**Driverless straddle stacker: product brief**

**Who and why**
- Warehouse-automation integrators need a driverless pallet stacker with fixed straddle legs, for night and weekend work between conveyors, floor places and low racking.
- They add their own fleet software over site Wi-Fi.

**Work**
- Payload 1,400 kg at a 600 mm load centre; lift 3 m, in 30 s or less.
- Pallets 1,200 x 800 and 1,200 x 1,000 mm pass between the legs.
- Forks and attachments hang on an ISO 2328 class 3 carriage. Fork spread is set by hand and latched, at 350 mm or less, at 750 mm or more, and at least once between.
- It confirms that the pallet is fully home before lifting.
- Travel at 0.8 m/s or more, laden, on aisle runs.
- At least 3 hours between charges, at 20 full lifts an hour and driving half the time. It charges unattended.

**Limits**
- Mast lowered: 2,700 mm long, 1,800 wide, 2,500 high.
- Empty mass 1,600 kg, so that truck and load may use a 3 t goods lift.
- 24 V supply; 4.9 kW of motors in all.

**Site and safety**
- Dry, level indoor concrete. It must keep its grip across dips of 8 mm.
- ISO 3691-4 applies.
- Battery and drive can be exchanged on site with a hoist.

**Business**
- 150 a year; works cost EUR 22,000 or less.
- The maker is a steel fabricator. It has no budget for casting tools, and no machine that can mill a whole chassis after welding.

# The design

**Where the weight goes**

The payload weighs 13.7 kN. I put its centre 765 mm ahead of the shoulders and the leg wheels' pivots at 885 mm, so the load stays inside the wheelbase and needs no counterweight. The drive wheel stands 1,700 mm behind those pivots. The legs then take 13.7 x 1,580/1,700 = 12.7 kN of payload. With the truck's own share I reckon 8 kN a leg.

One 600 kg roller can't carry that. Two on a rocking bogie carry 4 kN each, and the rocking shares the load over floor joints.

**Legs that clear a 1,200 mm pallet**

The legs stand 1,300 mm apart, which leaves 50 mm each side. Each is a 150 x 60 x 8 mm tube in S355. At the shoulder it sees 8 kN x 885 mm = 7.1 kNm, about 126 MPa. A solid bar would be stiffer, but weighs 61 kg against 21, and the tube stays well under the 355 MPa yield. I'd rather keep those 80 kg a truck in hand under the mass limit.

Each tube runs 150 mm into its shoulder. The front plate straddles it, so no weld crosses the underside, where the tube is in tension. The seams down its sides still need a fatigue sum before release. Behind the bulkhead, an upright and a knee on each side lead the moment into deck and cabinet wall.

**Three metres from a two-metre mast**

A single-stage mast for 3 m can't stay under 2.5 m. Three stages would be lower than needed and cost another pair of rails. Two stages stand 2,000 mm high when lowered. The inner mast rises 1,500 mm, out of a stroke of 1,510, and leaf chains double that at the carriage.

At the end of the stroke, the mast rollers overlap by only 280 mm. With the offsets of plungers and chains, the load's moment is about 13.2 kNm, so each of the two rollers at a level carries 13.2/0.28/2 = 24 kN. That asks for 123 mm mast rollers on 45 mm stubs, and rails of 156 x 55 mm channel with 16 mm walls.

**Lifting beside the rails**

The 2:1 chains make the cylinders lift payload and carriage twice over: 2 x 15.7 kN, plus the inner mast and friction, is about 34 kN. Two 40 mm plungers do it at 34,000/2,513 = 13.5 MPa, under an 18 MPa relief setting. Plungers of 36 mm would need 16.7 MPa and leave little.

One central plunger would save a cylinder. But it would bend the inner mast's cross member with 17 kN x 262 mm, where plungers close to the rails act on a 47 mm arm.

A bought 3 kW pack gives 9 l/min, and the forks reach the top in about 26 s. Each chain carries 7.9 kN against 49 kN of strength. Seat valves hold the load, and a burst valve sits in each cylinder foot.

**Joining a mast to a chassis that can't be milled**

The chains pull the outer mast up while the cylinders push down on the keel. Laden, the mast therefore lifts in its saddles, so the 50 mm trunnions have screwed caps. The tipping moment pulls about 27 kN at the brace, 576 mm above the trunnions.

A mast welded to the chassis would be cheaper, but couldn't be lifted out. Milled seats are ruled out by the shop. So shims take up the width at the trunnions, and the brace is screwed through 18 mm holes with M12 screws. With the mast plumb, it is reamed and dowelled.

**One wheel that drives and steers**

The leg rollers don't swivel, so the truck can only turn about a point on their line. Two differentially driven wheels at the rear would fight them. One wheel that steers 90° each way doesn't, and needs one traction gearbox and one brake.

The 1.5 kW motor drives through 28:1. Rated torque of 120 N m on a 115 mm radius gives 1,040 N. Rolling at 2% of 2,600 kg needs 510 N. The 400 W steering servo, through 220:1, gives 250 N m; scrubbing the tyre takes about 0.6 x 5.8 kN x 35 mm = 122 N m. With the pump, that makes 4.9 kW.

Two castors steady the rear. If the drive were rigid, they would lift it off the floor in a dip. It hangs instead on a plate that slides on two posts, 20 mm down and 10 up. Two springs add 2 x 31 N/mm x 75 mm = 4.7 kN, and the wheel carries about 5.8 kN with the drive's own weight. Only one post guides at two levels. The other just stops rotation, so the posts needn't be parallel. Each finds its place on the deck before its screw is tightened.

**Plate for 150 a year**

At this volume, the cost aim and the missing casting budget both point to laser-cut plate, folded and welded. Heavy ties are plasma cut, mast rails are rolled channel, and pins are turned. The inner rails' roller tracks are milled once their strips are welded on, before the ties go on. Gearbox, motors, power pack, rollers, forks and most electronics are bought, since none repays its own tooling.

**Seeing, stopping and staying charged**

A lidar above the mast navigates. Two scanners and a contact edge guard the cabinet end, and a hinged paddle with an inductive sensor reports the pallet at the fork heels. A safety controller reads speed, steering angle and fork height for itself. A stop takes the torque off all drives, and drops contactor and brake. The brake's 9 N m become 252 at the wheel, or 2.2 kN.

The pump draws up to 170 A, or 4.1 kW, so 20 lifts of 26 s take about 0.6 kWh an hour. Driving adds 0.36 and electronics 0.15. The 24 V, 200 Ah battery holds 4.8 kWh. Half that size would last about two hours. Contacts on the far side charge it at a dock.

**Lines that move**

The carriage's cable runs in a drag chain over a pulley beside one chain sheave. The cylinder hoses hang in free bows of at least 85 mm radius. The motor cable has a loop above the drive, for steering and suspension.

**Building and servicing**

The weldments are painted, then bogies and castors go on. The drive drops through the roof on to its posts. The mast is built lying down, with the inner mast slid in from the foot, then set in its saddles. Carriage, chains and forks follow, then lidar frame, power pack, panel and battery.

In service, the battery slides out of the side door on acetal runners. For the drive, the roof lid, rear cover and electrical panel come off first.

**Check against the brief**

- Lift 3 m: met. The top switch ends the lift 10 mm before the cylinders do, so a stroke of 1,500 mm would fall 20 mm short at the forks. With 1,510 mm, 2 x (1,510 - 10) makes 3,000 mm, and the forks' top face stands 3,062 mm above the floor. The backrest then reaches 4.1 m. With the mast right down, the plungers' brackets clear the glands by 6 mm.
- Payload 1,400 kg: designed for; proof load to be tested.
- Lift time: 26 s calculated; to be tested.
- Pallets: met, 1,300 mm between the legs.
- Carriage and spread: met; class 3, latched at 300, 500, 800 and 880 mm.
- Pallet confirmation: to be tested.
- Speed: calculated at about 1.3 m/s laden with the cabinet first; to be tested. Missed with the forks first or raised: no scanner looks along the forks, so the truck is held to 0.3 m/s. I left that scanner out to save its cost, but even at 0.3 m/s the truck can crush someone it doesn't see. Before release, the fork end needs safety scanners that see its whole path, with an overhanging pallet on the forks too. With the forks raised 0.3 m/s remains, so aisle runs are driven with them low. The model still lacks these scanners. A pallet set lengthwise reaches 320 mm beyond the leg tips and would hide part of the path from scanners there, so their places and fields have to be worked out first.
- Three hours a charge: about four calculated; to be tested. Unattended charging: provided, to be tested.
- Size: met, 2,431 x 1,623 x 2,188 mm.
- Mass: estimated at 1,200 kg. The drawn parts may bring it to 1,370; to be weighed.
- 24 V and 4.9 kW: met.
- Grip over 8 mm dips: 5.3 kN remains on the wheel; to be tested. At full droop, 4.5 kN must hold 2.2 kN of braking, which needs a dry floor.
- ISO 3691-4: designed for, except at the unguarded fork end; to be tested.
- Wi-Fi: met, by a client with an antenna on the roof.
- Exchange on site: provided for; to be tried with a hoist.
- Shop limits: met, with no casting tools and no milling of the welded chassis.
- Cost: not costed, so EUR 22,000 isn't shown; bought parts, plate and shop hours have to be priced first.

The weakest place is the battery doorway, cut into a wall that carries leg moment. Its lower front corner has a 30 mm radius and the wall is S355, against an estimated peak of 250 MPa. That is below yield, but the load comes and goes with every pallet, and I haven't worked out the corner's fatigue life. If it proves too short, the corner needs a larger radius or a doubling plate. I want strain gauges there on the first truck.

design.py (build123d, millimetres) builds the pieces and their assembly, and ends with product, the parts list, where each made piece names the folder of its shop programs. Its other words: bodies: what moves as one, the first standing still; joins: how the copies of a body hold; joints: a tree, each at 0 in the pose drawn; stops: copies that meet at the end of a range; couples: gears, screws, belts and cables; rolls: how it runs on the floor; springs: their two ends; cables: drawn only; order: each copy with the way it comes from, and how far; show: about six seconds of the product at work; along: threaded on before the wire is fixed; carries: the load of its use; yearly: how many are made in a year; spec: the ratings, loads, sizes and flows of such a product; drives: what moves each axis; tools: tool points with their payload; unit: two parts of one bought reducer or screw. Part 1 of 6:

FILE: design.py
"""Driverless straddle stacker, 1,400 kg at 600 mm, 3 m lift.

x runs across the vehicle toward the door, y rearward from the shoulders' front face, z up from the floor.
Plates are drawn flat, in the vehicle's coordinates. Of two copies, the first is on the far side (x < 0).
"""

import math

from build123d import *


SIDES = (-1, 1)
UP, DOWN, FORE, AFT, NEAR, FAR = (0, 0, 1), (0, 0, -1), (0, -1, 0), (0, 1, 0), (1, 0, 0), (-1, 0, 0)
STANDING = (Align.CENTER, Align.CENTER, Align.MIN)
PITCH = {3: 0.5, 4: 0.7, 5: 0.8, 6: 1, 8: 1.25, 10: 1.5, 12: 1.75, 14: 2, 16: 2, 20: 2.5, 24: 3}
CLEAR = {3: 3.4, 4: 4.5, 5: 5.5, 6: 6.6, 8: 9, 10: 11, 12: 13.5, 14: 14.5, 16: 17.5, 24: 25}
FLATS = {4: 7, 5: 8, 6: 10, 8: 13, 10: 16, 12: 18, 14: 21, 16: 24, 20: 30, 24: 36}
KEY = {3: 2.5, 4: 3, 5: 4, 6: 5, 8: 6, 10: 8, 12: 10, 16: 14}
PLUG_HOLE, PLUG_D = 25, 24.9  # welded stubs and pins stand in drilled holes

# Legs and load rollers
HALF_WIDTH = 800
LEG_W, LEG_H, LEG_WALL, LEG_R, LEG_TOP = 150, 60, 8, 10, 105
LEG_X, LEG_BOTTOM = HALF_WIDTH - LEG_W / 2, LEG_TOP - LEG_H
LEG_L, LEG_END_T, NOSE_Y, NOSE_H = 725, 20, -1045, 50
LEG_SIDE, LEG_IN = HALF_WIDTH - LEG_W, 150  # the leg runs on this far inside the shoulder
CHEEK_T, CHEEK_BOTTOM = 15, 24
POCKET_W = LEG_W - 2 * CHEEK_T
BOGIE_Y, BOGIE_ROCK, BOGIE_W = -885, 6, POCKET_W - 2
LINK_T, LINK_H, BOGIE_STOP_L, BOGIE_STOP_W = 12, 50, 80, 10
BOGIE_STOP_RISE = LINK_H / 2 / math.cos(math.radians(BOGIE_ROCK)) + BOGIE_STOP_L / 2 * math.tan(math.radians(BOGIE_ROCK))
BOGIE_TUBE_D, BOGIE_PIN_D, FLAG_T, FLAG_RISE = 36, 25, 6, 30
ROLLER_D, ROLLER_W, ROLLER_PITCH, HUB_D, AXLE_D = 90, 70, 156, 76, 20
ROLLER_Z, SPACER_L = ROLLER_D / 2, (BOGIE_W - ROLLER_W) / 2 - LINK_T - 0.1

# Shoulders and mast bay
KEEL_T, FRONT_T, SHOULDER_T, RIB_T, BEND_R = 15, 15, 8, 10, 12
KEEL_TOP, KEEL_RELIEF = LEG_BOTTOM + KEEL_T, 40
SHOULDER_TOP, SHOULDER_KNEE, SHOULDER_SLOPE, SHOULDER_CORNER_Y = 255, 630, 21, 170
BULKHEAD_Y, BULKHEAD_T, BULKHEAD_TOP = 258, 6, 1070
BULKHEAD_BACK = BULKHEAD_Y + BULKHEAD_T
WING_X = HALF_WIDTH - (BULKHEAD_Y - SHOULDER_CORNER_Y)
BAY_X, BAY_T = 400, 20
UPRIGHT_T, UPRIGHT_D, UPRIGHT_TIP, UPRIGHT_KNEE = 12, 66, 32, 400  # behind the bulkhead, in line with the bay wall
UPRIGHT_X = BAY_X + (BAY_T - UPRIGHT_T) / 2
TRUNNION_Y, TRUNNION_Z, TRUNNION_D, SADDLE_PLAY = 60, 310, 50, 0.6
CAP_H, CAP_SCREWS_Y = 65, (TRUNNION_Y - 42, TRUNNION_Y + 42)
TRUNNION_COLLAR, SHIM_T, SHIM_PLAY, SHIM_LEG, SHIM_SCREW_Z = 70, 4, 0.5, 25, 48  # mast and bay may each be 3 off in width: the shims take it up
VENT_X, VENT_TOP, VENT_L, VENT_H, VENT_PITCH, VENT_STEP, VENTS = 68, 694, 194, 14, 45, 28, 5
WAY_X, WAY_Z, WAY_D = 300, 660, 40  # grommets for the hose and the mast's cables

# Deck, cabinet and door
DECK_X, DECK_END, DECK_R, DECK_T, DECK_TOP = 604, 1125, 110, 8, 88
DECK_Z = DECK_TOP - DECK_T
SILL_W, SILL_END = 50, 1000
SKIRT_T, SKIRT_H, BUMPER_T, BUMPER_H = 6, 50, 35, 42
BUMPER_Z = DECK_TOP - BUMPER_H / 2 - 2
BUMPER_SCREWS = [((s * DECK_X, y, BUMPER_Z), (-s, 0, 0)) for s in SIDES for y in (350, 980)] + [((s * 350, DECK_END, BUMPER_Z), FORE) for s in SIDES]
CABINET_X, CABINET_END, CABINET_TOP, WALL_T, ROOF_T = 525, 1000, 1175, 4, 3
ROOM_X = CABINET_X - WALL_T
BEVEL_ANGLE, BEVEL_Z, RIDGE_Y, LINTEL_Z = 60, BULKHEAD_TOP + ROOF_T / 2, 750, 1030
ROOF_LINE = [(BULKHEAD_Y, BEVEL_Z), (BULKHEAD_Y + (CABINET_TOP - BEVEL_Z) / math.tan(math.radians(BEVEL_ANGLE)), CABINET_TOP),
             (RIDGE_Y, CABINET_TOP), (CABINET_END, BEVEL_Z), (CABINET_END, LINTEL_Z)]
LID_X, LID_FRONT, LID_T, LID_LAP = 430, 335, 2, 25
LID_TOP, LID_SCREW_X = CABINET_TOP + LID_T, LID_X - LID_LAP / 2
LID_SCREWS = [((s * LID_SCREW_X, *at), way) for at, way in [((y, CABINET_TOP), UP) for y in (350, 535, 720)] + [((CABINET_END, LINTEL_Z + 15), AFT)] for s in SIDES]
GRILLE_AT, GRILLE_W, GRILLE_T, GRILLE_HOLE, LOUVRES, LOUVRE_PITCH = (514, 1064), 116, 10, 92, 14, 7
PARTITION_Y, PARTITION_T, PARTITION_TOP = 630, 4, 1060
PARTITION_BACK = PARTITION_Y + PARTITION_T
COVER_T, JAMB_W, JAMB_T, COVER_NOTCH_X, COVER_NOTCH_Z = 2, 30, 6, 440, 225  # the rear cover comes off between the scanners, which stay on
COVER_SCREWS = [(COVER_NOTCH_X - JAMB_W / 2, 130), *[(ROOM_X - JAMB_W / 2, z) for z in (415, 700, 985)]]
COVER_WAY, COVER_WAY_D = (464, DECK_TOP + 30), 32  # through the jamb's foot, for the cables of scanners and bumper
FAN_X, FAN_Z, FAN_W, FAN_T, FAN_HOLES = 0, 880, 120, 38, 105
DOOR_FRONT, DOOR_BACK, DOOR_BOTTOM, DOOR_TOP, DOOR_GAP, DOOR_R = 312, 617, 122, 920, 2, 10
DOOR_FOOT_R = 30  # the corner behind the shoulder, where the legs' moment enters the wall
HINGE_Y, HINGES_Z, HINGE_H, HINGE_W, HINGE_T = DOOR_BACK - DOOR_GAP / 2, (265, 770), 100, 36, 8
HINGE_SCREW_OFF, HINGE_SCREW_PITCH = 23, 64
LATCH_Y, LATCH_Z, LATCH_L, LATCH_W, LATCH_T, LATCH_SCREWS = 388, 465, 156, 32, 8, (50, 115)
LATCH_HANDLE_T, LOCK_D = 7, 22
DOOR_STOP_T, CAM_T = 4, 5
CAM_DEEP = WALL_T + DOOR_STOP_T + 0.8  # behind the door's face, with room for paint
BUTTON_Y, PANEL_HOLE = 381, 22.3  # IEC 60947-5-1 panel hole
STOPS_X, BUTTONS_X, KEY_X, SELECTOR_X = (-469, 469), (218, 376), -263, -200
PENDANT_X = 80  # the socket for a hold-to-run pendant
ANTENNA_AT, ANTENNA_HOLE = (263, 689), 16.3
SCANNER_AT, SCANNER_W, SCANNER_H, SCANNER_HOLES = (532, 1046), 85, 120, 50
SCANNER_SCREWS = [(s * SCANNER_HOLES / 2, -s * SCANNER_HOLES / 2) for s in SIDES]
SCANNER_DOWELS, SCANNER_DOWEL_D, SCANNER_DOWEL_L = [(x, -y) for x, y in SCANNER_SCREWS], 6, 16  # a new scanner looks the same way as the old
CHARGER_Y, CHARGER_Z, CHARGER_HOLES = 470, 780, 150

# Battery
BATTERY_Y, BATTERY_L, BATTERY_W, BATTERY_H = 465, 760, 250, 440
BEARER_X, BEARER_W, BEARER_H, TRAY_T, TRAY_LIP, TRAY_STOP_T = 400, 30, 25, 3, 40, 6
TRAY_Z, TRAY_END = DECK_TOP + BEARER_H, ROOM_X - 6
RUNNER_W, RUNNER_T, RUNNER_SINK, RUNNER_SCREWS_X, RUNNERS_Y = 30, 8, 1, (-340, 60, 480), (-80, 80)
BATTERY_Z = TRAY_Z + TRAY_T + RUNNER_T
BATTERY_RAIL_T, BATTERY_RAIL_Z = 5, BATTERY_Z + BATTERY_H + 3
BATTERY_SOCKET_H, BATTERY_POLES, BATTERY_PORT = 26, [(335, -10), (358, -10)], (303, 15)  # plus and minus; the M12 socket of its CAN lead

# Steered drive on its floating plate
DRIVE_Y, WHEEL_D, WHEEL_W, WHEEL_PCD, WHEEL_SCREWS = 815, 230, 70, 72, 5
WHEEL_Z, WHEEL_FACE, WHEEL_WEB = WHEEL_D / 2, -6, 12
HELICAL_RATIO, BEVEL_RATIO, LAYSHAFT_X = 4, 7, 90
GEARBOX_TOP, GEAR_T, GEAR_SPACER_T = 295, 25, 3
MODULE, RING_TEETH, PINION_TEETH, BACKLASH = 3, 110, 20, 0.15
SLEW_BORE, SLEW_D, SLEW_H, SLEW_INNER_PCD, SLEW_OUTER_PCD, SLEW_SCREWS = 160, 295, 35, 184, 270, 6
SLEW_Z = GEARBOX_TOP + GEAR_T + GEAR_SPACER_T
SLEW_TOP, SLEW_RECESS = SLEW_Z + SLEW_H, 3
FLOAT_Z, FLOAT_T, FLOAT_BUMP, FLOAT_DROOP = SLEW_TOP - SLEW_RECESS, 20, 10, 20
FLOAT_TOP, EYES = FLOAT_Z + FLOAT_T, [(-175, -70), (175, -70), (60, 155)]
MOTOR_FLANGE_T, MOTOR_D, MOTOR_H, BRAKE_H, ENCODER_H = 21, 150, 212, 57, 30
MOTOR_TOP = SLEW_TOP + MOTOR_H
STOP_ARM_T, STOP_ARM_R, STOP_ARM_W, STEER_RANGE, STEER_STOP = 8, 150, 30, 90, 96
SERVO_ANGLE, SERVO_R, SERVO_HOLES, SERVO_NOSE = 145, MODULE * (RING_TEETH + PINION_TEETH) / 2, 64, 60
PINION_Z, PINION_T, PINION_BORE, PINION_KEY = GEARBOX_TOP - 1, 28, 20, 6
KEYWAY_W, KEYWAY_TO = PINION_KEY + 0.06, PINION_BORE / 2 + 2.8  # DIN 6885, D10
FEEDBACK_ANGLE, FEEDBACK_NOSE, FEEDBACK_H, FEEDBACK_Z, FEEDBACK_T, FEEDBACK_SHAFT = 180 - SERVO_ANGLE, 68, 80, GEARBOX_TOP + 5, 16, 12  # the angle encoder
PINION_TURN, FEEDBACK_TURN = [180 + (180 + angle * RING_TEETH) / PINION_TEETH for angle in (SERVO_ANGLE, FEEDBACK_ANGLE)]  # a gap faces the ring's tooth
HEAD_Z, HELICAL_Z, HELICAL_T, SERVO_FLANGE_T, SERVO_H = 236, 244, 24, 10, 215
HOME_ANGLE, HOME_R = -45, STOP_ARM_R + 16
POST_X, GUIDE_D, GUIDE_PLAY, SLEEVE_D, SLEEVE_BORE, GUIDE_BUSH, TOP_BUSH_DEEP = 215, 40, 0.15, 60, 48, (40, 50, 20), 35
GUIDE_SCREW, GUIDE_FLOAT, GUIDE_POCKET_D, GUIDE_POCKET_DEEP = 16, 2, 35, 20  # each post can shift this far any way on the deck until its screw is tight
GUIDE_HOLE = GUIDE_SCREW + 2 * GUIDE_FLOAT
SPRING_D, SPRING_WIRE, SPRING_COILS, SPRING_FITTED, SPRING_FREE, SEAT_T = 89, 11, 10, 170, 245, 12  # 31 N/mm each: 5.8 kN on the wheel, 4.5 at full droop
SEAT_Z, SEAT_ADJUST, POST_THREAD = FLOAT_TOP + SPRING_FITTED, 12, 24  # the nuts set the seats down by what the tread has worn
POST_SHOULDER, POST_RELIEF, POST_L = SEAT_Z - SEAT_ADJUST - DECK_TOP, 6, FLOAT_TOP + SPRING_FREE + SEAT_T + 8 - DECK_TOP  # the nut starts over the free spring
SLEEVE_Z = DECK_TOP + FLOAT_DROOP
SLEEVE_H = SEAT_Z - FLOAT_BUMP - SLEEVE_Z

# Castors
CASTOR_X, CASTOR_D, CASTOR_TRAIL, CASTOR_HUB, CASTOR_SPACER_L, CASTOR_FORK_T, CROWN_T, CASTOR_FORK_TOP = 385, 150, 40, 60, 4, 8, 12, 168
CASTOR_GAP = CASTOR_HUB + 2 * CASTOR_SPACER_L + 0.2
CASTOR_HOUSING_Z, CASTOR_FLANGE_T, CASTOR_BEARING_Z, CASTOR_HOLES = 174, 26, 179, 75
STAND_T, STAND_W, STAND_L = 10, 130, 280
STAND_TOP = CASTOR_HOUSING_Z + CASTOR_FLANGE_T + STAND_T

RAIL_D, RAIL_W, RAIL_T = 156, 55, 16
OUTER_X, OUTER_Y, OUTER_BOTTOM, OUTER_TOP = 350, 48, 65, 2000  # outside of the web, middle of the channel
INNER_X, INNER_Y, INNER_BOTTOM, INNER_TOP = 290, 28, 80, 2012
OUTER_BACK, INNER_BACK = OUTER_Y + RAIL_D / 2, INNER_Y + RAIL_D / 2
NOTCH_H, STRIP_W, STRIP_BOTTOM, STRIP_BEVEL, STRIP_STOCK = 180, 36, 230, 7, 2
LIFT_STROKE, LIFT_POSE = 1510, 15
MAST_ROLLER = (45, 123, 30)
STUB_COLLAR, STUB_L, STUB_SPIGOT = 6, 41, RAIL_T - 2
PAD_D, PAD_HEAD, PAD_THREAD, PAD_PITCH, PAD_SHANK, PAD_KEY, PAD_PLAY = 32, 6, 20, 1.5, 15, 6, 0.3  # each pad can be set 2.5 in or out
PAD_Z = OUTER_X - RAIL_T - INNER_X - PAD_PLAY - PAD_HEAD - PAD_SHANK
TOP_ROLLER_Z, FOOT_ROLLER_Z = 1925, 150
TIE_T, TIE_X, TIE_BACK, ARM_Z = 40, 385, 261.5, 1580
ARM_TOP, THROAT_X, THROAT_Y = ARM_Z + TIE_T, OUTER_X - RAIL_W + 2, 205  # the inner mast slides in from the foot, through the ties' throats
OUTER_TIE_Z, OUTER_TIE_T, INNER_TIES_Z, INNER_TIE_T, CROSS_TIE_H = 150, 15, (91, 915), 15, 100
BRACE_X, BRACE_Z, BRACE_H, BRACE_T, BRACE_WEB_X, BRACE_WEB_T, BRACE_PAD_T = 500, 886, 168, 12, 320, 15, 20
BRACE_SCREWS = [(x, BRACE_Z + z) for x in (412, 478) for z in (-56, 56)]
BRACE_HOLE, BRACE_WASHER = 18, (13, 35, 5)  # the screws go in with the brace 3 off any way
DOWEL_D, DOWEL_L, BRACE_DOWELS = 16, 36, [(445, BRACE_Z + z) for z in (-56, 56)]  # reamed together with the mast set plumb
STRUT_D, STRUT_WALL, STRUT_ANGLE, STRUT_Y = 42.4, 4, 32, 84
STRUT_L = (BULKHEAD_Y - BRACE_T - STRUT_Y) / math.cos(math.radians(STRUT_ANGLE))
SHEAVE_Y, SHEAVE_Z, SHEAVE_D, SHEAVE_RIM, SHEAVE_BEARING = 140, 1886, 110, 128, (35, 80, 21)
HANGER_X, HANGER_T, SHEAVE_SEAT, SHEAVE_PIN_L = 185, 20, 9.5, 38
CHAIN_X, CHAIN_H = HANGER_X - SHEAVE_SEAT - SHEAVE_BEARING[2] / 2, 16
CHAIN_R = (SHEAVE_D + CHAIN_H) / 2
CHAIN_PLATE, CHAIN_GAP, CHAIN_PIN_D, ANCHOR_D = 2.4, 0.07, 6, 32  # BL 534 leaf chain (ISO 4347 LH 1034): pitch 15.875, laced 3 x 4, an inner link at each end
COMB_X, COMB_W = [round(s * 1.5 * (CHAIN_PLATE + CHAIN_GAP), 1) for s in SIDES], 2 * CHAIN_PLATE + 0.4  # a slot for each of that link's two pairs of plates
ANCHOR_HEAD, ANCHOR_SHANK, ANCHOR_EYE, ANCHOR_TOPS = 40, 165, 7.5, (1725, 315)  # on the outer mast, on the carriage
COMB_DEEP = ANCHOR_EYE + CHAIN_H / 2 + 1
PULLEY_W, DRAG_W, DRAG_H = 60, 42, 14
DRAG_X = HANGER_X - SHEAVE_PIN_L - PULLEY_W / 2
DRAG_END_H, DRAG_END_T, DRAG_WAY, DRAG_BORE, DRAG_SCREWS, DRAG_ANCHOR_T, DRAG_ARM_T = 30, 4, 22, 17, [(-12, 22), (12, 22)], 10, 6
CONDUIT_D, CONDUIT_WALL, CONDUIT_X, CONDUIT_BOTTOM, CONDUIT_TOP = 25, 1.5, 307, 740, 1400  # behind the near rail
CONDUIT_Y = OUTER_BACK + CONDUIT_D / 2
LAMP_AT, LAMP_Z, LAMP_BRACKET_T, LAMP_BOLTS_Z, LAMP_HOLES = (442, 58), 1726, 4, (1648, 1698), 36
REEL_Y, REEL_TOP, REEL_X, REEL_T, REEL_W, WIRE_AT = 35, 530, 465, 4, 100, (413, -3)
REEL_SCREWS_Y, REEL_SCREWS_Z, REEL_BOLTS_Z = (-32, 0, 32), 512, 555
SENSOR_HOLES, SENSOR_T, SENSOR_SEAT = 24, 12, 7.5
TOP_SWITCH_AT, FOOT_SWITCH_AT = (55, 193), (70, 112)  # the one sees the lift flag, the other the inner mast's lower tie
LIFT_FLAG_W, LIFT_FLAG_END, LIFT_FLAG_EARLY = 30, 176, 10  # it trips the top switch this far before the end of the stroke
LIFT_FLAG_Z = ARM_TOP + SENSOR_T / 2 - (LIFT_STROKE - LIFT_POSE - LIFT_FLAG_EARLY) - LIFT_FLAG_W / 2
TRAVEL_SWITCH_AT, TRAVEL_LIFT = (0, THROAT_Y + 13), 210  # on the outer tie; it sees the travel flag until the forks have risen this far
TRAVEL_FLAG_W, TRAVEL_FLAG_D, TRAVEL_FLAG_WALL, TRAVEL_FLAG_L = 30, 80, 3, TRAVEL_LIFT / 2 + 10
TRAVEL_FLAG_Z = OUTER_TIE_Z + OUTER_TIE_T + SENSOR_T / 2 - TRAVEL_LIFT / 2 + LIFT_POSE
OVERRUN, TOP_STOP_X, TOP_STOP_W, TOP_STOP_T, TOP_STOP_HOLES = 15, 210, 44, 20, 22  # the carriage's stops on the head tie
TOP_STOP_NOSE = INNER_TOP - TIE_T - (LIFT_STROKE - LIFT_POSE) - OVERRUN

# Lift cylinders
RAM_X, RAM_Y, ROD_D, BARREL_D, BARREL_BORE = 215, 168, 40, 60, 50
BASE_H, BASE_SPIGOT, PORT_Z, PORT_FLAT, WELD_BEVEL, PISTON_H = 44, 8, 19, 34, 4, 25
PILOT_D, PILOT_L, PILOT_DEEP, PILOT_LEAD = 22, 8, 11, 0.5  # the piston's pilot and its reamed seat in the rod
BARREL_Z = KEEL_TOP + BASE_H
PISTON_Z = BARREL_Z + BASE_SPIGOT + LIFT_POSE
GLAND_Z = BARREL_Z + BASE_SPIGOT + PISTON_H + LIFT_STROKE
GLAND_NOSE, GLAND_THREAD, GLAND_NECK, GLAND_HEAD, COLLAR_D = 56, 62, 32, 12, 72
COLLAR_DROP, COLLAR_SOCKET, BLEED_Z = 25, 12, -6
WIPER_D, WIPER_H, WIPER_MOUTH, WIPER_LAND = 48, 5, 45.5, 2  # an ISO 6195 type A housing
WIPER_Z = GLAND_NECK + GLAND_HEAD - WIPER_LAND - WIPER_H
BARREL_L = GLAND_Z - COLLAR_DROP + COLLAR_SOCKET - BARREL_Z
ROD_TOP, ROD_LEAD = 1712, 1.5
ROD_SEAL_ID = 40  # rod diameter
ROD_SEAL_OD = 50  # groove diameter
ROD_SEAL_H = 7  # height of the seal
ROD_SEAL_LIP = 0.6  # each lip stands this far into rod and groove
CLAMP_Z, CLAMP_T, CLAMP_W, U_BOLT_D, CLAMP_SCREWS_X, CLAMP_SCREWS_Y = 1535, 8, 88, 8, 315, (-18, 18)
TEE_Z, TEE_STUD, TEE_SCREWS = 380, 40, [(-13, -17), (13, -17)]  # on the bulkhead, behind the carriage
VALVE_X, VALVE_L = RAM_X + 5 - BARREL_D / 2, 44
HOSE_THREAD, HOSE_NUT, HOSE_NUT_H, HOSE_GRIP, HOSE_TUBE, HOSE_BORE = 18, 22, 6, 10, 12, 8  # ISO 8434-1 12L swivel ends, M18 x 1.5
FERRULE_D, FERRULE_L, HOSE_END_L, HOSE_BEND, HOSE_ELBOW_OUT, HOSE_ELBOW_UP = 20, 32, 42, 20, 32, 58
HOSE_D, HOSE_R = 15, 85  # EN 857 2SC DN 8 hose and its least bend radius

# Carriage and forks: ISO 2328 class 3 bars and hooks
BAR_FACE, BAR_T, BAR_H, BAR_X, BAR_TOP, BAR_SPAN = -125, 40, 95, 440, 640, 508
BAR_BACK, BAR_BOTTOM = BAR_FACE + BAR_T, BAR_TOP - BAR_SPAN
LIP_T, LIP_H, LIP_ANGLE = 21.5, 20, 20
NOTCHES_X, NOTCH_W, NOTCH_DEEP = (-390, -350, -200, -100, 0, 100, 200, 350, 390), 16, 10
WEB_BOTTOM, WEB_TOP = BAR_BOTTOM + BAR_H, BAR_TOP - BAR_H
END_T, FACE_T, FACE_Y, FACE_X0, FACE_X1, BACK_Y, BACK_T = 25, 6, -115, 95, 330, -75, 6
DIAMOND_X, DIAMOND_W, DIAMOND_H = 226, 68, 210
CHEEK_X, ROLLER_PLATE_T, CARRIAGE_ROLLERS_Z = 210, 20, (185, 480)
LUG_Z, LUG_T = 150, 25
STOP_W, STOP_Z, DRAG_ARM_Z = 80, 590, 300
FORK_X, FORK_Z, FORK_W, FORK_T, FORK_L, FORK_H, HEEL_R = 350, 52, 100, 40, 1100, 656, 26
TAPER_FROM, TIP_FLAT, TIP_T, TIP_R, TIP_SCREWS = 560, 80, 12, 45, [(x, 35 - FORK_L - FORK_T) for x in (-15, 15)]
HEEL_BACK_R, GROOVE = 56, 6  # the heel is upset; the tip sensor's lead is potted in a groove under the blade
HOOK_W, HOOK_D, HOOK_H, HOOK_FINGER, LATCH_PIN_Y, LATCH_PIN_D, LATCH_LIFT, LATCH_BORE_H = FORK_W, 52, 50, 14, 13, 14, 12, 40
KNOB_Z, HOOK_PLAY, WIRE_ARM_T = HOOK_H + 4, 1, 6
BACKREST_TOP, BACKREST_BOTTOM, BACKREST_T, BACKREST_R, BACKREST_RAIL_Z = 1115, 170, 10, 50, 840
BACKREST_BARS_X, BACKREST_BOLTS_Z = (-290, -145, 0, 145, 290), (478, 598)
PADDLE_Y, PADDLE_Z, PADDLE_W, PADDLE_T, PADDLE_LEAN, PADDLE_L, PADDLE_SWING = -135, 365, 56, 6, 14, 250, 18.9
TAIL_W, PADDLE_SHOULDER = 36, (16, 34)  # the paddle narrows to its tail between these distances from its top
KNUCKLE_D, PADDLE_PIN_D, PADDLE_LUG_X, PADDLE_LUG_T, PADDLE_SPRING_Y, BRIDGE_RISE = 20, 8, 29, 6, 16, 58
TAIL_TOP = KNUCKLE_D / 2 + PADDLE_T
TAIL_L, TAIL_SLOT_H, VANE_R, VANE_GAP, PADDLE_SPRING_D, PADDLE_WIRE = 175, 32, 160, 4, 12, 1.6  # the sensor sees the tail until a pallet lifts it
TAIL_Z, SENSOR_SHELF_T = PADDLE_Z + KNUCKLE_D / 2, 6
PALLET_SENSOR_Z = TAIL_Z - VANE_GAP - SENSOR_T
JUNCTION_AT, JUNCTION_HOLES, JUNCTION_T, JUNCTION_SOCKETS = (72, 315), 72, 20, [(-9, -14), (9, -14), (-9, 14), (9, 14)]
ELBOW_H, ELBOW_L, PALLET_WAY, PALLET_WAY_D = 12.5, 22, (JUNCTION_AT[0] + JUNCTION_SOCKETS[2][0], 385), 12

# Lidar frame
MAST_POST_X, MAST_POST_D, MAST_POST_WALL, FOOT_T, FOOT_L, FOOT_HOLES = 360, 45, 2.5, 6, 112, 52
BEAM_W, BEAM_WALL, BEAM_X, BEAM_Z, BEAM_SCREWS_X = 40, 3, 410, 1955, (-250, 250)
BEAM_Y, DUCT_D = TIE_BACK + BEAM_W / 2, 24
SLIP, SPIGOT_D, SPIGOT_WALL, SPIGOT_L, POST_SCREW_Z = 5, 39, 4, 80, 1905  # the post slides this far either way on a spigot under the beam
SHELF_Z, SHELF_T, PILLAR_H, PILLARS = 2048, 5, 50, [(-100, 330), (-100, 410), (44, 414)]
LIDAR_AT, LIDAR_D, LIDAR_H, LIDAR_HOLES = (0, 365), 103, 80, 60
LIDAR_Z = SHELF_Z + 2 * SHELF_T + PILLAR_H

# Power pack and electrical panel
PACK_X, PACK_Y, PACK_Z, PACK_HOLES, PACK_SCREW_Z = -100, 535, 675, 90, 680
PACK_BLOCK, LEDGE_T = 120, 8
PARTITION_WAYS = [(-460, WAY_Z), (WAY_X, WAY_Z), (365, 622), (420, 602)]  # for the pump motor, the signals, and battery plus and minus
PANEL_X, PANEL_W, PANEL_BOTTOM, PANEL_TOP, PANEL_T, PANEL_RISE, PANEL_FOOT = 45, 910, 725, 1025, 4, 30, 30
PANEL_Y = PARTITION_BACK + PANEL_RISE
PANEL_SCREWS = [(PANEL_X + x, z) for x in (-410, 410) for z in (PANEL_BOTTOM - 20, PANEL_TOP + 20)]
FLANGE_T = 3
UNITS = {  # x, z, width, height, depth
    "Pump controller": (-248, 815, 150, 150, 70), "Traction inverter": (-68, 815, 150, 150, 70), "Minus bar": (90, 815, 104, 110, 20),
    "Fuse block": (262, 815, 180, 130, 45), "Main contactor": (448, 815, 72, 90, 75), "Steering driver": (-340, 955, 100, 105, 45),
    "Computer": (-170, 955, 180, 105, 55), "Radio switch": (5, 955, 90, 105, 35), "Safety controller": (137, 955, 114, 105, 70), "Converter": (425, 955, 80, 105, 40)}
DRIVERS = ("Steering driver", "Traction inverter", "Pump controller")
SOCKETS = {  # M12 sockets on the units' faces, one for each lead: x and z from the middle
    "Pump controller": {name: (28 * k - 56, 20) for k, name in enumerate(("bus in", "valve", "enable", "precharge", "bus on"))},
    "Traction inverter": {name: (22 * k - 60, 20) for k, name in enumerate(("bus in", "enable", "precharge", "bus on", "encoder"))},
    "Steering driver": {name: (24 * k - 36, 25) for k, name in enumerate(("home", "enable", "precharge", "bus in"))},
    "Main contactor": {"coil": (0, 22)}, "Fuse block": {name: (21 * k - 8, 25) for k, name in enumerate((*DRIVERS, "key"))},
    "Computer": {name: (24 * k - 72, 10) for k, name in enumerate(("lidar", "supply", "bus", "radio", "height", "carriage", "battery"))},
    "Radio switch": {"computer": (-28, 10), "antenna": (0, 10), "safety": (28, 10), "supply": (0, -20)},
    "Safety controller": {name: (22 * k - 44, 36 - 24 * row) for row, names in enumerate((
        ("far stop", "selector", "pendant", "start", "reset"), ("far scanner", "bumper", "near scanner", "board", "near stop"),
        ("radio", *DRIVERS, "top"), ("speed", "height", "travel", "angle", "foot"))) for k, name in enumerate(names)},
    "Converter": {"board": (-18, 0), "computer": (-18, 32), "radio": (18, 32)}}
FEED_SOCKETS = {"Fuse block": {"converter": (76, 25)}, "Converter": {"in": (18, 0)}}  # M12 power, T-coded, IEC 61076-2-111: the converter's feed
POWER_SOCKETS = {  # M23
    "Steering driver": {"servo": (-25, -20), "supply": (25, -20)}, "Minus bar": {"return": (0, 25)}, "Fuse block": {"return": (-72, 25), "steering": (-38, 25)}}
CORES = {  # M8 studs from the far side on, each with the section in mm2 of the one cable that it takes
    "Pump controller": {"motor -": 50, "motor +": 50, "+": 50, "-": 50}, "Traction inverter": {"+": 50, "-": 50}, "Minus bar": {"traction": 50, "pump": 50, "battery": 70},
    "Fuse block": {"traction": 50, "pump": 50, "in": 70, "rail": 70, "main": 70}, "Main contactor": {"in": 70, "out": 70}}
LUGS = {50: (20, 52, 14), 70: (24, 55, 16)}  # DIN 46235: the palm's width and the lug's length; the cable's diameter over its insulation
STUD_PITCH, STUD_Z, PALM_T, LUG_AXIS, BARRIER_T, BARRIER_H = 36, -20, 4.5, 10, 3, 26
STUDS = {name: {stud: (STUD_PITCH * (k - (len(row) - 1) / 2), STUD_Z) for k, stud in enumerate(row)} for name, row in CORES.items()}
SOCKET_L, PLUG_L, POWER_PLUG_L, CAP_D, CAP_L, MOTOR_GLAND_AT, GLAND_L = 10, 42, 65, 28, 22, (56, 50), 20
TIE_BAR_Z, TIE_BAR_RISE, TIE_BAR_T, TIE_BAR_X = 896, 130, 3, [PANEL_X + x for x in (-435, 0, 435)]
BOARD_AT, BOARD_W, BOARD_H, BOARD_T, BOARD_RISE = (283, 955), 130, 90, 1.6, 10
BOARD_HOLES = [(x * (BOARD_W / 2 - 5), y * (BOARD_H / 2 - 5)) for x in (-1, 0, 1) for y in SIDES]
BOARD_PLUGS = {"supply": (-55, 0), "control": (55, 0), "contactor": (-17, -35), "fan": (-44, -35), "brake": (40, -35), "lamp": (-27, 35)}

# Bought rings (bore, outside, width) and screws (standard, thread, length). Screws, glands, posts and knobs are set with medium thread locker
ROLLER_BEARING, SWIVEL_BEARING, MOTOR_BEARING, OUTPUT_BEARING, BOGIE_BUSH = (20, 47, 14), (30, 62, 16), (25, 52, 15), (35, 72, 18.25), (25, 28, 25)
CAP, HEX, BUTTON, SUNK, GRUB = "ISO4762", "ISO4017", "ISO7380", "ISO10642", "ISO4026"
SCREWS = {
    "Flag screw": (HEX, 8, 20), "Axle set screw": (GRUB, 6, 12), "Castor bolt": (HEX, 14, 110), "Castor screw": (CAP, 10, 35),
    "Wheel screw": (HEX, 12, 25), "Motor screw": (CAP, 10, 100), "Stop arm screw": (CAP, 10, 110), "Slewing screw": (SUNK, 10, 35),
    "Servo screw": (CAP, 6, 25), "Pinion screw": (CAP, 6, 16), "Sensor screw": (CAP, 4, 16), "Pallet sensor screw": (CAP, 4, 12), "Lug screw": (CAP, 8, 25),
    "Cap screw": (CAP, 10, 80), "Brace screw": (CAP, 12, 45), "Stub screw": (GRUB, 12, 35), "Piston screw": (CAP, 12, 45), "Rod screw": (CAP, 12, 60),
    "Guide screw": (CAP, GUIDE_SCREW, 70), "Encoder screw": (CAP, 6, 25), "Shim screw": (BUTTON, 6, 35),
    "Tee screw": (CAP, 6, 45), "Lamp bracket screw": (HEX, 8, 16), "Lamp screw": (CAP, 4, 12), "Reel bracket screw": (CAP, 6, 12), "Reel screw": (HEX, 6, 12),
    "Backrest screw": (HEX, 12, 35), "Tip screw": (SUNK, 4, 20), "Junction screw": (CAP, 4, 12), "Spring peg": (CAP, 4, 12), "Top stop screw": (CAP, 10, 40),
    "Drag screw": (CAP, 5, 10), "Post screw": (BUTTON, 6, 8), "Lid screw": (BUTTON, 5, 8), "Runner screw": (SUNK, 4, 10), "Tie bar screw": (CAP, 6, 12),
    "Foot screw": (CAP, 6, 10), "Beam screw": (CAP, 8, 20), "Pillar screw": (BUTTON, 6, 16), "Lidar screw": (CAP, 5, 12),
    "Hinge screw": (SUNK, 4, 12), "Latch screw": (BUTTON, 4, 10), "Cam screw": (BUTTON, 5, 10), "Cover screw": (BUTTON, 6, 8), "Fan screw": (BUTTON, 4, 10),
    "Bumper screw": (CAP, 6, 16), "Scanner screw": (CAP, 6, 20), "Charger screw": (CAP, 6, 16), "Battery screw": (HEX, 10, 35), "Pack screw": (HEX, 10, 20),
    "Panel screw": (CAP, 4, 8), "Unit screw": (CAP, 4, 8), "Board screw": (CAP, 3, 6)}
NUT_H, THIN_NUT_H, LOCK_NUT = {16: 14.8, 24: 21.5}, {16: 8, 24: 12}, {6: (5.2, 7), 8: (6.8, 9.2), 14: (12.8, 17), 20: (18, 24)}
SEAT_FIT, BUSH_FIT = 0.02, 0.04  # a seat is this much under its bearing (N7); a bush is sold this much over its H7 seat (ISO 3547, ISO 4379)
WASHER = {6: (6.4, 12, 1.6), 8: (8.4, 16, 1.6), 12: (13, 24, 2.5), 16: (17, 30, 3), 20: (21, 37, 3)}


# Sketch and feature helpers: each adds to the builder that is open

def outline(*corners, mode=Mode.ADD):
    """A polygon; a third number rounds that corner."""
    face = Face(Wire.make_polygon([c[:2] for c in corners]))
    for c in corners:
        if len(c) > 2:
            face = face.fillet_2d(c[2], [face.vertices().sort_by_distance((c[0], c[1], 0))[0]])
    add(face if face.normal_at().Z > 0 else -face, mode=mode)


def both_sides(*corners):
    """The corners of a symmetric outline, from those of one half."""
    return [*corners, *[(-c[0], *c[1:]) for c in reversed(corners)]]


def oblong(x0, x1, y0, y1, r=0, mode=Mode.ADD):
    outline(*[(*c, r) if r else c for c in ((x0, y0), (x1, y0), (x1, y1), (x0, y1))], mode=mode)


def holes(d, *spots):
    with Locations(*spots):
        Circle(d / 2, mode=Mode.SUBTRACT)


def fold(line, t, r):
    """The section of a bent sheet: line is one face, the metal lies to its right, r is the inside radius."""
    points = [Vector(p) for p in line]
    ways = [(b - a).normalized() for a, b in zip(points, points[1:])]
    right = [Vector(w.Y, -w.X) for w in ways]
    face, back = [line[0]], [tuple(points[0] + right[0] * t)[:2]]
    for p, a, b in zip(points[1:], right, right[1:]):
        inward = a.cross(b).Z < 0
        face.append((p.X, p.Y, r + t * inward))
        back.append((*tuple(p + (a + b) * (t / (1 + a.dot(b))))[:2], r + t * (not inward)))
    outline(*face, line[-1], tuple(points[-1] + right[-1] * t)[:2], *reversed(back))


def turned(start, *steps, bore=(), edge=0.6):
    """The half section of a turned piece from z = start: (diameter, up to z) outside and inside. Edges get a lead-in, grooves stay sharp."""
    def side(rows, out):
        points, z = [], start
        for k, (d, to) in enumerate(rows):
            for other, at, way, beyond in ((k - 1, z, 1, rows[:k]), (k + 1, to, -1, rows[k + 1:])):
                drop = out * (d - rows[other][0]) / 2 if beyond else 9
                groove = any(out * (far - d) >= 0 for far, _ in beyond)
                cut = edge and d and drop > 2 * edge and not groove and to - z > 2 * edge
                points += [(d / 2 - out * edge, at), (d / 2, at + way * edge)][::way] if cut else [(d / 2, at)]
            z = to
        return points
    outline(*side(steps, 1), *reversed(side(list(bore) or [(0, steps[-1][1])], -1)))


def aim(point, way, x=None):
    """A place whose z points that way."""
    return Plane(point, x_dir=x, z_dir=way).location


def drill(d, depth, way, *spots):
    with Locations(*[aim(p, way) for p in spots]):
        Cylinder(d / 2, depth, align=STANDING, mode=Mode.SUBTRACT)


def tap(d, depth, way, *spots, pitch=None):
    """A blind thread, with the core hole that the tap needs beyond it."""
    pitch = pitch or PITCH[d]
    drill(d, depth, way, *spots)
    drill(round(d - pitch, 1), depth + 2 * pitch, way, *spots)


def countersink(d, way, *spots, sink=0):
    """The seat of an ISO 10642 head, which lies flush or sink below the face."""
    with Locations(*[aim(p, way) for p in spots]):
        Cone(1.12 * d + sink, d / 2, 0.62 * d + sink, align=STANDING, mode=Mode.SUBTRACT)


def block(x0, x1, y0, y1, z0, z1, mode=Mode.ADD):
    with Locations((x0, y0, z0)):
        Box(x1 - x0, y1 - y0, z1 - z0, align=Align.MIN, mode=mode)


def boss(d, length, way, *spots):
    with Locations(*[aim(p, way) for p in spots]):
        Cylinder(d / 2, length, align=STANDING)


def polar(r, angle):
    return r * math.cos(math.radians(angle)), r * math.sin(math.radians(angle))


def circle_of(pcd, count):
    return [polar(pcd / 2, 360 * k / count) for k in range(count)]


def square_of(pitch, x=0, y=0):
    return [(x + a * pitch / 2, y + b * pitch / 2) for a in SIDES for b in SIDES]


def involute_gear(teeth):
    """A spur gear's outline, 20 degrees, with a tooth on +x."""
    pitch = MODULE * teeth / 2
    base, tip, root = pitch * math.cos(math.radians(20)), pitch + MODULE, pitch - 1.25 * MODULE
    roll = lambda r: math.degrees(math.tan(math.acos(base / r)) - math.acos(base / r))
    half = lambda r: math.degrees((math.pi * MODULE - 2 * BACKLASH) / 4 / pitch) + roll(pitch) - roll(r)
    foot, step, edges = max(base, root + 0.3 * MODULE), 360 / teeth, []
    toe = half(foot) + math.degrees(0.25 * MODULE / root)
    for k in range(teeth):
        at = lambda r, angle: polar(r, k * step + angle)
        for s in SIDES:
            edges.append(Edge.make_three_point_arc(*[at(r, s * half(r)) for r in (foot, pitch, tip)]))
            edges.append(Edge.make_three_point_arc(at(foot, s * half(foot)), at(root + 0.3 * (foot - root), s * (0.75 * half(foot) + 0.25 * toe)), at(root, s * toe)))
        edges.append(Edge.make_three_point_arc(at(tip, -half(tip)), at(tip, 0), at(tip, half(tip))))
        edges.append(Edge.make_line(at(root, toe), at(root, step - toe)))
    face = Face(Wire(edges))
    add(face if face.normal_at().Z > 0 else -face)


def under_lid(x):
    """Height of the shoulder lid's underside, on its slope."""
    slope = math.radians(SHOULDER_SLOPE)
    return SHOULDER_TOP - (x - SHOULDER_KNEE) * math.tan(slope) - SHOULDER_T / math.cos(slope)


def over_lid(x):
    return SHOULDER_TOP - (x - SHOULDER_KNEE) * math.tan(math.radians(SHOULDER_SLOPE))


def unit_holes(name):
    """The two screws of a unit on the electrical panel, from its middle."""
    _, _, w, h, _ = UNITS[name]
    return [(s * (w / 2 + 7), s * (h / 2 - 10)) for s in SIDES]


def on_panel(x, z, rise=0):
    """A place on the electrical panel, seen from the rear."""
    return aim((x, PANEL_Y + rise, z), AFT, FAR)


# The post's foot lies on the roof's front bevel: x across, y up the slope
BEVEL = Plane((MAST_POST_X, BULKHEAD_Y, BEVEL_Z), x_dir=NEAR, z_dir=(0, *polar(1, 90 + BEVEL_ANGLE)))
FOOT = Plane(BEVEL.from_local_coords((0, FOOT_L / 2 + 1.5, 0)), x_dir=NEAR, z_dir=BEVEL.z_dir)
POST_START = FOOT.from_local_coords((0, 0, FOOT_T))
SERVO_PLACE, FEEDBACK_PLACE = [Rot(0, 0, angle) * Pos(SERVO_R, 0) for angle in (SERVO_ANGLE, FEEDBACK_ANGLE)]
HOME_PLACE = Rot(0, 0, HOME_ANGLE) * Pos(HOME_R, 0) * Rot(0, 0, 90)
SCANNER_PLACES = [Pos(s * SCANNER_AT[0], SCANNER_AT[1], DECK_TOP) * Rot(0, 0, 45 - 45 * s) for s in SIDES]
SENSOR_SCREWS = [(s * SENSOR_HOLES / 2, 0) for s in SIDES]
DRAG_ENDS = [Pos(DRAG_X, SHEAVE_Y + CHAIN_R, ARM_TOP), Pos(DRAG_X, SHEAVE_Y - CHAIN_R, DRAG_ARM_Z + DRAG_ARM_T) * Rot(0, 0, 180)]


def spots(place, points):
    return [tuple((place * Pos(*p)).position)[:2] for p in points]


# Chassis

def make_keel():
    inside = HALF_WIDTH - SHOULDER_T
    knee = SHOULDER_CORNER_Y - SHOULDER_T * math.tan(math.radians(22.5))
    with BuildPart() as keel:
        with BuildSketch():
            outline(*both_sides((BAY_X + BAY_T, 0), (BAY_X + BAY_T, FRONT_T), (LEG_SIDE - KEEL_RELIEF, FRONT_T), (LEG_SIDE - KEEL_RELIEF, FRONT_T + KEEL_RELIEF, 30),
                                (LEG_SIDE, FRONT_T + KEEL_RELIEF), (LEG_SIDE, LEG_IN + LEG_WALL), (inside, LEG_IN + LEG_WALL), (inside, knee, BEND_R + 2),
                                (inside - BULKHEAD_Y + knee, BULKHEAD_Y)))  # its seam along the leg starts where the leg's moment has fallen
            holes(PLUG_HOLE, *[(s * RAM_X, RAM_Y) for s in SIDES])  # sockets for the cylinder feet
            holes(4, *spots(Pos(*FOOT_SWITCH_AT), SENSOR_SCREWS))
            for s in SIDES:
                oblong(s * 460, s * 605, 80, 215, 30, Mode.SUBTRACT)  # vents the shoulder
        extrude(amount=KEEL_T)
    return keel.part


def make_bulkhead():
    with BuildPart() as bulkhead:
        with BuildSketch():
            outline(*both_sides((WING_X + 4, LEG_BOTTOM), (WING_X + 4, over_lid(WING_X + 4)), (SHOULDER_KNEE, SHOULDER_TOP, BEND_R + SHOULDER_T), (ROOM_X, SHOULDER_TOP),
                                (ROOM_X, BULKHEAD_TOP)))
            for k in range(VENTS):
                length = VENT_L - k * VENT_STEP
                with Locations(*[(s * (VENT_X + length / 2), VENT_TOP - k * VENT_PITCH) for s in SIDES]):
                    SlotOverall(length, VENT_H, mode=Mode.SUBTRACT)
            holes(CLEAR[12], *both_sides(*BRACE_SCREWS))
            holes(DOWEL_D, *both_sides(*BRACE_DOWELS))
            holes(WAY_D, *[(s * WAY_X, WAY_Z) for s in SIDES])
            holes(6, *spots(Pos(0, TEE_Z), TEE_SCREWS))
        extrude(amount=BULKHEAD_T)
    return bulkhead.part


def make_brace_pad():
    with BuildPart() as pad:  # takes the brace's screws into the side wall; it is tapped after welding, from a jig that lies in the saddles
        with BuildSketch():
            oblong(390, ROOM_X, BRACE_Z - BRACE_H / 2, BRACE_Z + BRACE_H / 2)
            holes(12, *BRACE_SCREWS)
            holes(DOWEL_D, *BRACE_DOWELS)
        extrude(amount=BRACE_PAD_T)
    return pad.part


def make_upright():
    top, back = BRACE_Z - BRACE_H / 2, BULKHEAD_BACK + UPRIGHT_D
    with BuildPart() as upright:  # takes the legs' moment from the bay wall to the deck and the brace
        with BuildSketch():
            outline((BULKHEAD_BACK, DECK_TOP), (back, DECK_TOP), (back, UPRIGHT_KNEE), (BULKHEAD_BACK + UPRIGHT_TIP, top), (BULKHEAD_BACK, top))
        extrude(amount=UPRIGHT_T)
    return upright.part


def make_knee():
    x, back, tip = UPRIGHT_X + UPRIGHT_T, BULKHEAD_BACK + UPRIGHT_D, DOOR_FRONT - 20
    with BuildPart() as knee:  # carries the shoulder's lid on behind the bulkhead, into upright and wall
        with BuildSketch():
            outline((x, BULKHEAD_BACK), (ROOM_X, BULKHEAD_BACK), (ROOM_X, tip), (ROOM_X - 50, back), (x, back))
        extrude(amount=SHOULDER_T)
    return knee.part


def make_bay_wall():
    with BuildPart() as wall:
        with BuildSketch():
            oblong(0, BULKHEAD_Y, KEEL_TOP, TRUNNION_Z)
            holes(TRUNNION_D + SADDLE_PLAY, (TRUNNION_Y, TRUNNION_Z + SADDLE_PLAY / 2))
        extrude(amount=BAY_T)
        tap(10, 20, (0, -1, 0), *[(y, TRUNNION_Z, BAY_T / 2) for y in CAP_SCREWS_Y])
    return wall.part

def make_shoulder_front():
    inside, knee = HALF_WIDTH - SHOULDER_T, SHOULDER_KNEE - SHOULDER_T * math.tan(math.radians(SHOULDER_SLOPE / 2))
    with BuildPart() as front:
        with BuildSketch():
            outline((BAY_X + BAY_T, LEG_BOTTOM), (LEG_SIDE, LEG_BOTTOM), (LEG_SIDE, LEG_TOP, LEG_R), (inside, LEG_TOP), (inside, under_lid(inside)),
                    (knee, SHOULDER_TOP - SHOULDER_T, BEND_R), (BAY_X + BAY_T, SHOULDER_TOP - SHOULDER_T))  # it straddles the leg: no seam crosses the leg's underside
        extrude(amount=FRONT_T)
    return front.part


def make_shoulder_rib():
    with BuildPart() as rib:  # is welded along the leg's inner wall, and carries it back to the bulkhead
        with BuildSketch():
            outline((FRONT_T, KEEL_TOP), (BULKHEAD_Y, KEEL_TOP), (BULKHEAD_Y, 130), (FRONT_T, 220))
        extrude(amount=RIB_T)
    return rib.part


def make_leg_backer():
    with BuildPart() as backer:  # closes the leg's rear end, between rib and side
        with BuildSketch():
            oblong(LEG_SIDE, HALF_WIDTH - SHOULDER_T, LEG_BOTTOM, LEG_TOP + LEG_WALL)
            holes(16, (LEG_X, LEG_TOP - LEG_H / 2 + 4))  # vents the leg
        extrude(amount=LEG_WALL)
    return backer.part


def shoulder_side(side):
    corner = Plane((HALF_WIDTH, SHOULDER_CORNER_Y, 0), x_dir=(-1, 1, 0), z_dir=(1, 1, 0))
    low, run = under_lid(HALF_WIDTH - SHOULDER_T * math.sin(math.radians(SHOULDER_SLOPE))), math.sqrt(2) * (HALF_WIDTH - WING_X)
    with BuildPart() as plate:
        with BuildSketch(Plane.XY.offset(LEG_BOTTOM)):
            fold([(WING_X, BULKHEAD_Y), (HALF_WIDTH, SHOULDER_CORNER_Y), (HALF_WIDTH, 0)], SHOULDER_T, BEND_R)
        extrude(amount=low - LEG_BOTTOM)
        with BuildSketch(corner):
            outline((10, low), (run, low), (run, under_lid(WING_X - 1)))  # rises under the lid
        extrude(amount=-SHOULDER_T)
        block(LEG_SIDE, HALF_WIDTH, 0, LEG_IN, LEG_BOTTOM, LEG_TOP, Mode.SUBTRACT)  # stands on the leg; the groove along its corner is welded full and ground flush
        if side < 0:
            mirror(about=Plane.YZ, mode=Mode.REPLACE)
    return plate.part


def make_near_shoulder_side():
    return shoulder_side(1)


def make_far_shoulder_side():
    return shoulder_side(-1)


def shoulder_lid(side):
    cos, sin = polar(1, SHOULDER_SLOPE)
    slope = Plane((HALF_WIDTH, 0, over_lid(HALF_WIDTH)), x_dir=(cos, 0, -sin), z_dir=(sin, 0, cos))
    with BuildPart() as lid:
        with BuildSketch(Plane.XZ):
            fold([(BAY_X + BAY_T, SHOULDER_TOP), (SHOULDER_KNEE, SHOULDER_TOP), (HALF_WIDTH, over_lid(HALF_WIDTH))], SHOULDER_T, BEND_R)
        extrude(amount=-BULKHEAD_Y)
        with BuildSketch(slope):
            outline((0, SHOULDER_CORNER_Y), (0, BULKHEAD_Y), ((WING_X - HALF_WIDTH) / cos, BULKHEAD_Y))
        extrude(amount=-SHOULDER_T, mode=Mode.SUBTRACT)
        if side < 0:
            mirror(about=Plane.YZ, mode=Mode.REPLACE)
    return lid.part


def make_near_shoulder_lid():
    return shoulder_lid(1)


def make_far_shoulder_lid():
    return shoulder_lid(-1)


def make_leg():
    with BuildPart() as leg:
        with BuildSketch():
            RectangleRounded(LEG_W, LEG_H, LEG_R)
            RectangleRounded(LEG_W - 2 * LEG_WALL, LEG_H - 2 * LEG_WALL, LEG_R - LEG_WALL, mode=Mode.SUBTRACT)
        extrude(amount=LEG_L + LEG_IN)
    return leg.part


def make_leg_end():
    with BuildPart() as end:
        with BuildSketch():
            RectangleRounded(LEG_W, LEG_H, 3)
        extrude(amount=LEG_END_T)
    return end.part


def make_nose():
    with BuildPart() as nose:
        with BuildSketch():
            RectangleRounded(LEG_W, NOSE_H, 3)
        extrude(amount=CHEEK_T)
    return nose.part


def cheek(flagged):
    front, back = NOSE_Y + CHEEK_T, -LEG_L - LEG_END_T
    with BuildPart() as plate:
        with BuildSketch():
            outline((front, LEG_TOP), (front, LEG_TOP - NOSE_H), (BOGIE_Y - 15, CHEEK_BOTTOM, 60), (back - 45, CHEEK_BOTTOM, 30), (back, LEG_BOTTOM), (back, LEG_TOP))
            holes(BOGIE_PIN_D, (BOGIE_Y, ROLLER_Z))
            if flagged:
                holes(8, (BOGIE_Y, ROLLER_Z + FLAG_RISE))
        extrude(amount=CHEEK_T)
    return plate.part


def make_outer_cheek():
    return cheek(True)


def make_inner_cheek():
    return cheek(False)


def make_bogie_stop():
    with BuildPart() as stop:
        with BuildSketch():
            Rectangle(BOGIE_STOP_W, BOGIE_STOP_W)
        extrude(amount=BOGIE_STOP_L)
    return stop.part


def make_deck():
    with BuildPart() as deck:
        with BuildSketch():
            outline(*both_sides((DECK_X, BULKHEAD_BACK), (DECK_X, DECK_END, DECK_R)))
            holes(320, (0, DRIVE_Y))  # wells for the wheels
            holes(244, *[(s * CASTOR_X, DRIVE_Y) for s in SIDES])
            holes(GUIDE_HOLE, *[(s * POST_X, DRIVE_Y) for s in SIDES])
            holes(CLEAR[6], *[p for place in SCANNER_PLACES for p in spots(place, SCANNER_SCREWS)])
            holes(SCANNER_DOWEL_D, *[p for place in SCANNER_PLACES for p in spots(place, SCANNER_DOWELS)])
        extrude(amount=DECK_T)
    return deck.part


def make_sill():
    under_post = (0, SILL_W / 2, DRIVE_Y - BULKHEAD_BACK)
    with BuildPart() as sill:  # a loose pin through its hole and the deck's places it for welding
        with BuildSketch():
            Rectangle(SILL_W, SILL_W)
        extrude(amount=SILL_END - BULKHEAD_BACK)
        drill(GUIDE_HOLE, SILL_W, FORE, under_post)
        drill(GUIDE_POCKET_D, GUIDE_POCKET_DEEP, FORE, under_post)  # the guide screw's head lies in it, clear of the floor
    return sill.part


def make_skirt():
    with BuildPart() as skirt:
        with BuildSketch(Plane.XY.offset(DECK_TOP - SKIRT_H)):
            fold(both_sides((-DECK_X - SKIRT_T, BULKHEAD_BACK), (-DECK_X - SKIRT_T, DECK_END + SKIRT_T)), SKIRT_T, DECK_R)
        extrude(amount=SKIRT_H)
        for at, way in BUMPER_SCREWS:
            drill(CLEAR[6], SKIRT_T, -Vector(way), at)
    return skirt.part


def make_castor_stand():
    with BuildPart() as stand:
        with BuildSketch(Plane.YZ):
            fold(both_sides((-STAND_L / 2, DECK_TOP), (-STAND_L / 2, STAND_TOP)), STAND_T, BEND_R)
        extrude(amount=STAND_W / 2, both=True)
        drill(80.5, STAND_T, DOWN, (0, 0, STAND_TOP))
        drill(CLEAR[10], STAND_T, DOWN, *[(*p, STAND_TOP) for p in square_of(CASTOR_HOLES)])
    return stand.part


def make_bearer():
    with BuildPart() as bearer:
        with BuildSketch():
            Rectangle(BEARER_W, BEARER_H)
        extrude(amount=BATTERY_W / 2, both=True)
        drill(10, BEARER_H, AFT, *[(0, -BEARER_H / 2, y) for y in RUNNERS_Y])
    return bearer.part


def make_tray():
    half, start = BATTERY_W / 2 + TRAY_T + 5, -BEARER_X - BEARER_W / 2
    with BuildPart() as tray:
        with BuildSketch(Plane.YZ.offset(start)):
            fold(both_sides((half, TRAY_LIP), (half, 0)), TRAY_T, TRAY_T)
        extrude(amount=TRAY_END - start)
        drill(CLEAR[10], TRAY_T, UP, *[(BEARER_X, y, 0) for y in RUNNERS_Y])
        drill(4, TRAY_T, UP, *[(x, y, 0) for x in RUNNER_SCREWS_X for y in RUNNERS_Y])
    return tray.part


def make_tray_stop():
    with BuildPart() as stop:  # the battery meets it with its holes over the bearer's
        with BuildSketch():
            oblong(-BATTERY_W / 2, BATTERY_W / 2, 0, TRAY_LIP)
        extrude(amount=TRAY_STOP_T)
    return stop.part


def make_runner():
    seats = [(x, 0, RUNNER_T) for x in RUNNER_SCREWS_X]
    with BuildPart() as runner:  # the battery slides on two of these, out over the door's sill
        block(-BATTERY_L / 2, TRAY_END, -RUNNER_W / 2, RUNNER_W / 2, 0, RUNNER_T)
        drill(CLEAR[10], RUNNER_T, UP, (BEARER_X, 0, 0))
        drill(CLEAR[4], RUNNER_T, DOWN, *seats)
        countersink(4, DOWN, *seats, sink=RUNNER_SINK)
    return runner.part


def make_battery_rail():
    with BuildPart() as rail:  # keeps the half-drawn battery from tipping
        with BuildSketch():
            outline((60, PARTITION_Y), (60, BATTERY_Y + 100, 15), (TRAY_END, BATTERY_Y + 100, 15), (TRAY_END, PARTITION_Y))
        extrude(amount=BATTERY_RAIL_T)
    return rail.part


def make_pack_ledge():
    with BuildPart() as ledge:  # the power pack is set down on it, level with its holes
        with BuildSketch():
            outline(*both_sides((50, PARTITION_Y), (50, PACK_Y - 25, 15)))
        extrude(amount=LEDGE_T)
    return ledge.part


# Cabinet

def cabinet_outline():
    outline((BULKHEAD_BACK, DECK_TOP), (CABINET_END, DECK_TOP), *[(*p, 2 * ROOF_T) for p in ROOF_LINE[3:0:-1]], ROOF_LINE[0], (BULKHEAD_Y, SHOULDER_TOP),
            (BULKHEAD_BACK, SHOULDER_TOP))
